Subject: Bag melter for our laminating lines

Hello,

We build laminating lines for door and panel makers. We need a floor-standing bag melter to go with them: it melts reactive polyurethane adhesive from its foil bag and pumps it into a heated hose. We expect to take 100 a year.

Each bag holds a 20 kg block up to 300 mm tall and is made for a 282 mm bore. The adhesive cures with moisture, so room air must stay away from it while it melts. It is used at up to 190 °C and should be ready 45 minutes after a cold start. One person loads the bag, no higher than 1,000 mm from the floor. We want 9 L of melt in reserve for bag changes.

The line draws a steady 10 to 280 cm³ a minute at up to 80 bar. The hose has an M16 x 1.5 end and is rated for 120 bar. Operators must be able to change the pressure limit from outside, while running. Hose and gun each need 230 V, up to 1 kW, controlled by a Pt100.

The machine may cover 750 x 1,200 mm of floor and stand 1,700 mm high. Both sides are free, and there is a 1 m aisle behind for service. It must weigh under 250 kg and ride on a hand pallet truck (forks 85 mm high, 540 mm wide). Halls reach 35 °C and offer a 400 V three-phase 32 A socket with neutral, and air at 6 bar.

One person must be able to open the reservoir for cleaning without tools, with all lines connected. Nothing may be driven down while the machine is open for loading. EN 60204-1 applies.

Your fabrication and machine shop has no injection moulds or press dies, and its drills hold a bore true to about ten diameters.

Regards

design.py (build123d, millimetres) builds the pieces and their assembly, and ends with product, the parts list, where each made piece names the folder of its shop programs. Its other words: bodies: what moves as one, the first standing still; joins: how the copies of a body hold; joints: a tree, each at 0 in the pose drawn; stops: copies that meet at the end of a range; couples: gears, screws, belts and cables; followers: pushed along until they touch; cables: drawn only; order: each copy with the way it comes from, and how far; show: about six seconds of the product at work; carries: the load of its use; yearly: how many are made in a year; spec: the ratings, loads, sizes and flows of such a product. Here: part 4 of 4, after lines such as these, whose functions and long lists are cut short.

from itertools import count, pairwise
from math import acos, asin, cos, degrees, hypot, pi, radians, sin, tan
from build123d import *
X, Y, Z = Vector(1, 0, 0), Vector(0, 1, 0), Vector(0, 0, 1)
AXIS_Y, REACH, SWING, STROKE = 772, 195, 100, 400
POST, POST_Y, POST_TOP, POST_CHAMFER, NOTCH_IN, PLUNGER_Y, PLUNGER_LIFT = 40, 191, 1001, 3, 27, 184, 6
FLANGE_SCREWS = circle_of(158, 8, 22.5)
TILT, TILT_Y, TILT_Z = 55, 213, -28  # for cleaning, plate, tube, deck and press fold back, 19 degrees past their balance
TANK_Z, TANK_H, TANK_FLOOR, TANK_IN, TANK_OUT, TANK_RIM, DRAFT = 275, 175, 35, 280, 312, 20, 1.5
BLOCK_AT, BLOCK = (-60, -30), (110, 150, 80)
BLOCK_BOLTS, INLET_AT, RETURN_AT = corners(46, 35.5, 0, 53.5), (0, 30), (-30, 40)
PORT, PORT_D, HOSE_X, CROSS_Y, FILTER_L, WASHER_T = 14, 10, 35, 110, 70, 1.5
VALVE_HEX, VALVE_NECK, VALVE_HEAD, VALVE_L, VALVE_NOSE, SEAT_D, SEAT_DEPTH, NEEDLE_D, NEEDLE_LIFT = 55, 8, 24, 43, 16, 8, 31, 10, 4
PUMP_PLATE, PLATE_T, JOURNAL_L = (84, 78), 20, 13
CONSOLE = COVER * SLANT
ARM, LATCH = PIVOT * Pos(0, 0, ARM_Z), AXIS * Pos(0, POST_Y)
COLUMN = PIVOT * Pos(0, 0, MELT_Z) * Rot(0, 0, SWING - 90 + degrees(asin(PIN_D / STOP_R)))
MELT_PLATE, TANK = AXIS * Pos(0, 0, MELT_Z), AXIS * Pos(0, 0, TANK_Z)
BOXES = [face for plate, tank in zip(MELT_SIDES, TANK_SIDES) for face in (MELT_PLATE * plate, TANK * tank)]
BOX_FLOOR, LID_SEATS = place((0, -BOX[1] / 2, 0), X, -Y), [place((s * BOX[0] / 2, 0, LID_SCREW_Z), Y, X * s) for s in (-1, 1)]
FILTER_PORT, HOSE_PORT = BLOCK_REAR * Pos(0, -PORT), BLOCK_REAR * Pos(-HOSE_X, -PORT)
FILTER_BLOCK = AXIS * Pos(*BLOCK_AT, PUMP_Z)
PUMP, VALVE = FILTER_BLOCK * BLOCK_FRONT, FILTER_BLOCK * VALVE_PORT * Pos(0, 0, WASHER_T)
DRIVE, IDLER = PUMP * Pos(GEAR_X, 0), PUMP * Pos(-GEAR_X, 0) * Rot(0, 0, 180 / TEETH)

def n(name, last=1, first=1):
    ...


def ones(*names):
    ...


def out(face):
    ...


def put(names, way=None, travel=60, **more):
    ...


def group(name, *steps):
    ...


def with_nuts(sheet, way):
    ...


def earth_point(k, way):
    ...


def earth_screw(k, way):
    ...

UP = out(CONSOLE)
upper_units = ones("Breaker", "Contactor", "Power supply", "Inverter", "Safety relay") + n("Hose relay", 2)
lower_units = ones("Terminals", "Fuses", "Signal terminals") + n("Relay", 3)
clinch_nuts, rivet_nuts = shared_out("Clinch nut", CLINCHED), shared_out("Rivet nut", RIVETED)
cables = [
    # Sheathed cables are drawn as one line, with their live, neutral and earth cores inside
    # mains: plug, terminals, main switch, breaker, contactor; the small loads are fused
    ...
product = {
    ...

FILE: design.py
    "stops": [{"joint": "arm", "at": 0, "between": ones("Arm", "Stop screw")}, {"joint": "arm", "at": SWING, "between": n("Stop pin", 2)},
              {"joint": "needle", "at": 0, "between": ones("Needle", "Valve body")}, {"joint": "cover", "at": 0, "between": ones("Cover", "Front bar")},
              {"joint": "melter", "at": 0, "between": ones("Melt plate", "Reservoir")}, {"joint": "melter", "at": TILT, "between": ones("Tilt bolt-2", "Quadrant")}],
    "followers": [{"joint": "switch", "between": ones("Switch plunger", "Arm"), "toward": 1}],
    "couples": [{"follows": "idler", "drive": "pump", "ratio": -1, "between": ["Gear-2", "Gear-1"]}],
    "order": [
        put(n("Leg", 4)), put(n("Side rail", 2), Z), put(n("Cross rail", 5), Z), put(n("Rivet nut", 16), Z, 20),
        group("drive gear", put("Drive shaft"), put("Gear key-1", X, 10), put("Gear-1", Y, 40)),
        group("idler gear", put("Idler shaft"), put("Gear key-2", Plane(IDLER).x_dir, 10), put("Gear-2", Y, 40)),
        group("front plate", put("Front plate"), put("Shaft seal", -Y, 10)),
        group("pump", put("Port plate"), put(n("Pump dowel", 2), -Y), put("Gear case", -Y), put("@drive gear", -Y), put("@idler gear", -Y, 120),
              put("@front plate", -Y, 90), put("Coupling key", X, 10)),
        group("needle", put(["Valve cylinder", "Valve rod"]), put("Needle", X), put("Needle seal", X)),
        group("valve", put("Valve body"), put("Valve washer", X), put("Nose seal", X), put(n("Valve spacer", 4), -X), put("@needle", -X, 100), put(n("Valve screw", 4), -X, 100)),
        group("filter", put("Filter screw"), put(["Filter washer", "Filter"], -Y)),
        group("block", put("Filter block"), put(["Inlet seal", "Port seal-1"], Z), put(n("Port seal", 3, 2), -Y), put("@filter", Y, 100),
              put(["Hose fitting", "Block heater", "Sensor-3"], Y, 110), put(["Plug", "Cut-out-5"], X), *earth_screw(7, X), put("@valve", -X)),
        group("tank", put("Reservoir"), put("Insulation", in_place="wound"), *earth_screw(6, -Z), put("@block", -Z), put(n("Washer", 4), -Z), put(n("Block screw", 4), -Z, 110),
              put("@pump", -Y), put(n("Pump screw", 4), -Y, 80), put("Coupling guard", -Y, 80), put(n("Guard screw", 3), -Y, 120),
              put(n("Stand-off", 4), -Z), put("Base plate", -Z), put(n("Stand-off screw", 4), -Z, 150), *earth_point(4, Z)),
        put("@tank", Z), put(n("Base screw", 6), Z),
        group("coupling", put("Coupling"), put(n("Coupling screw", 2), Z, 15)),  # its screws are drawn tight once the motor is in
        put("@coupling", -Y, 80), put(["Gearmotor", "Motor shaft"], -Y), put(n("Motor screw", 4), Z, 35), put(n("Motor nut", 4), -Z, 20),
        group("guide", put("Guide tube"), put("Guide flange", -Z), put("Deck carrier", Z), put("Guide rim", Z)),
        group("melt plate", put("Melt plate"), put("Column pin", Z), put(["Column", "Latch post"], Z), put(["Column washer"] + n("Post washer", 2), -Z),
              put(["Column screw"] + n("Post screw", 2), -Z, 70), put("Latch stop", X), put("Stop screw", X), put(["Limit switch", "Switch plunger"], Y), put(n("Latch screw", 3), Y)),
        put("Tank seal", Z), put("@melt plate", Z), *earth_screw(5, Z), put(n("Bleed washer", 2), Z), put(n("Bleed screw", 2) + n("Clamp screw", 4), Z, 70),
        put("Guide seal", Z), put("@guide", Z, 560), put(n("Sensor", 2), X),

        *[put([f"Flange screw-{k}" for k, (x, _) in enumerate(FLANGE_SCREWS, 1) if s * x > 0], path=[Z * 90, X * s * 250]) for s in (1, -1)],
        *[group(f"box {k}", put(f"Terminal box-{k}"), *[put(nut, -out(box * seat), 20) for nut, seat in zip(clinch_nuts[f"Terminal box-{k}"], LID_SEATS)],
                put([f"Heater gland-{k}", f"Sensor gland-{k}" if k < 3 else f"Blanking screw-{k - 2}"], -Z), put([f"Heater gland nut-{k}", f"Sensor gland nut-{k}"], Z))
          for k, box in enumerate(BOXES, 1)],
        *[step for k, way in [(1, X), (2, -X)] for step in [
            put(n("Washer", 2 * k + 4, 2 * k + 3), way), put(f"Quadrant-{k}", way), put(n("Quadrant screw", 2 * k, 2 * k - 1) + n("Tilt bolt", 2 * k, 2 * k - 1), way),
            put(n("Plate heater", 4 * k, 4 * k - 3) + n("Tank heater", 4 * k, 4 * k - 3) + n("Cut-out", 2 * k, 2 * k - 1) + n("Heater terminal", 2 * k, 2 * k - 1), way, 170),
            put(f"@box {2 * k - 1}", way), put(f"@box {2 * k}", way), put(n("Small lock washer", 4 * k + 8, 4 * k + 5), way, 70),
            put(n("Box screw", 4 * k, 4 * k - 3) + n("Box lid", 2 * k, 2 * k - 1), way, 70)]],
        *[put([f"{name}-{k}" for k in ends], way, 15) for ends, way in [((1, 3, 6, 8), -Y), ((2, 4, 5, 7), Y)] for name in ("Small lock washer", "Lid screw")],
        *[with_nuts(*sheet) for sheet in [("Mounting plate", Y), ("Left wall", X), ("Back wall", -Y), ("End hood", -Y), ("Door", X), ("Cover", -Y)]],
        group("right wall", put("Right wall"), put(n("Label nut", 2), -X, 20)),
        group("electrics", put("@mounting plate"), *earth_point(1, -Y), put(n("DIN rail", 2), -Y), put(n("Small lock washer", 20, 17), -Y),
              put(n("Rail screw", 4), -Y), put(upper_units + lower_units, -Y)),
        group("cabinet", put("Shelf"), put("@right wall", X), put("Front bar", -X), put("@left wall", -X), put("@back wall", Y), put(n("Stud", 4), Y),
              put(n("Deck rest", 2), -Y, 20), put(n("Stud nut", 4), -Y, 20), put("@electrics", -Y, 350), put(n("Stud nut", 8, 5), -Y, 20),
              put(n("Gland", 9, 2), -Z), put(n("Gland nut", 9, 2), Z, 20), put(n("Hose socket", 2) + ["Air valves"], Y), put(n("Gland nut", 11, 10), -Y, 20),
              put(n("Air valve screw", 2), Y), put(["Main switch", "Switch handle"], X), put(["Label holder", "Air plug"], X),
              put(n("Label screw", 2), X), put(["Switch block", "Air plug nut"], path=[-X * 35, -Y * 200]), put("Fan", -X)),
        put("@cabinet", Z, 400), *[put([f"{name}-{k}", f"{name}-{k + 2}"], path=[Z * 15, X * side * 60, -Y * 320])
                                   for name, first in [("Lock washer", 8), ("Foot screw", 1)] for k, side in enumerate((1, -1), first)],
        put("End panel", Y), put(n("Lock washer", 17, 12), Z, 15), put(n("Foot screw", 6, 5) + n("Panel pin", 4), Z, 15),
        put(n("Side panel", 2), Z), put(n("Grip", 2), X), put(n("Grip", 4, 3), -X),  # they can as well be hung last
        group("fitted deck", put("Deck"), put(n("Deck pin", 4) + n("Deck stud", 4), -Z), put(n("Regulator", 2), -Z),
              put(n("Regulator nut", 2) + n("Blanking plug", 3) + ["Grommet"], Z)),
        put("@fitted deck", Z, 400), *[put(names, path=[-Z * 60, Y * 450]) for names in (n("Washer", 12, 9), n("Deck nut", 4))],
        put("@end hood", path=[-Z * 34, Y * 100]), put(n("Small lock washer", 22, 21), Y), put(n("Deck screw", 2), Y), put("Stop pin-1", Plane(COLUMN).x_dir, 30),
        group("platen", put("Backing plate"), put("Wiper", Z), put(n("Platen screw", 8), -Z)),
        group("head", put("Arm"), put(["Bush", "Stop pin-2", "Gland bracket"] + n("Spacer", 4), Z), put(n("Bracket screw", 2), -Z), put("Gland-1", -X), put("Gland nut-1", X, 20),
              put(["Cylinder", "Piston rod"], Z, 110), put(n("Cylinder screw", 4), -Z), put("Level switch", -X),
              put("Rod nut-1", -Z), put("Thrust washer", -Z), put("Platen", -Z), put("Rod nut-2", -Z), put("@platen", -Z), put(n("Platen nut", 8), Z, 15)),
        put("@head", Z, 160, turn={"at": ARM.position, "axis": Z, "angle": 30}),
        put("Pivot washer", Z), put("Dome nut", Z), put(["Plunger body", "Plunger pin"], Z),
        group("board", put("Board"), put("Display", UP), put(["Encoder", "Encoder shaft"], UP)),
        group("controller", put("Bezel"), put("Fascia tape", UP), put("Fascia", UP), put("@board", -UP), put(n("Board screw", 6), -UP), put("Knob", UP), put("Knob screw", Plane(CONSOLE).y_dir, 30)),
        group("fitted cover", put("@cover"), *earth_point(3, -Y), put(["@controller", "Control plate"], UP), put(n("Bezel screw", 4), -UP),
              *[put(pair, UP) for pair in (["Button ring-1", "Button-1"], ["Button ring-2", "Button-2"], ["Selector ring", "Selector"], ["Stop ring", "Stop button"])],
              put(n("Contact block", 4), -UP)),
        put("@fitted cover", Z, 120),
        *[put([f"Cover hinge-{k}", f"Cover leaf-{k}"], Y) for k in (1, 2)], put(n("Hinge screw", 16, 9), Y),
        group("fitted door", put("@door"), put(n("Door pin", 2), Y), *earth_point(2, Y), put("Door seal", Y), put(["Lock housing-1", "Lock insert-1"], -Y),
              put(["Lock housing-2", "Lock insert-2"], -Y), put(n("Lock nut", 2), Y)),
        put("@fitted door", -Y), *[put([f"Door hinge-{k}", f"Door leaf-{k}"], -X) for k in (1, 2)], put(n("Hinge screw", 8), -X),
        *[put(f"{name}-1", path=[Y * 60, -X * 40, -Z * 170, -Y * 200]) for name in ("Lock cam", "Cam screw")],
        *[put(f"{name}-2", path=[Y * 130, X * 200]) for name in ("Lock cam", "Cam screw")],
        put("Grille", X), put("Mains plug", Y, 600),
    ],
    "cables": cables,
    "carries": [{"on": ones("Melt plate"), "newtons": 300}],
    "spec": {
        "size": [680, 1065, 1520], "grams": 224000, "volts": 400, "watts": 10600, "mates": [["Hose fitting-1", "M16x1.5"]],
        "hot": dict.fromkeys(n("Plate heater", 8) + n("Tank heater", 8) + ["Block heater-1"], 190),  # what they hold the metal at; their sheaths run hotter
        "loads": [{"joint": "platen", "newtons": 3000}, {"joint": "pump", "newton_metres": 10}, {"in": "Filter block-1", "bar": 96},
                  {"on": "Melt plate-1", "newtons": 3200}, {"joint": "arm", "newtons": 200}],
        "work": [{"drive": "platen", "by": "fluid", "out": "platen", "travel": STROKE, "newtons": 1500, "rated": 3000},
                 {"drive": "pump", "by": "motor", "out": "idler", "travel": 360, "newtons": 3500, "rated": 60000}],
        "flows": [{"of": "hot melt adhesive", "bar": 0.5, "in": (MELT_PLATE * Pos(0, 0, 30)).position, "out": (PUMP * Pos(0, PORT, PLATE_T)).position, "bore": 8},
                  {"of": "hot melt adhesive", "bar": 96, "in": (PUMP * Pos(0, -PORT, PLATE_T)).position, "out": (FILTER_BLOCK * HOSE_PORT * Pos(0, 0, 20)).position, "bore": 5},
                  {"of": "hot melt adhesive", "bar": 96, "in": (PUMP * Pos(0, -PORT, PLATE_T)).position, "out": (TANK * Pos(BLOCK_AT) * Pos(*RETURN_AT, TANK_FLOOR - 3)).position,
                   "open": {"needle": NEEDLE_LIFT}, "shut": {"needle": 0}, "bore": 2}],
    },
    "show": [
        {"move": {"plunger": PLUNGER_LIFT}, "seconds": 0.4}, {"move": {"arm": SWING}, "seconds": 1.2}, {"move": {"arm": 0}, "seconds": 1.2},
        {"move": {"plunger": 0}, "seconds": 0.3}, {"move": {"selector": 60, "knob": 120}, "seconds": 0.4},
        {"move": {"platen": STROKE, "pump": 720}, "seconds": 2, "steady": True}, {"move": {"platen": 0}, "seconds": 1},
    ],
}
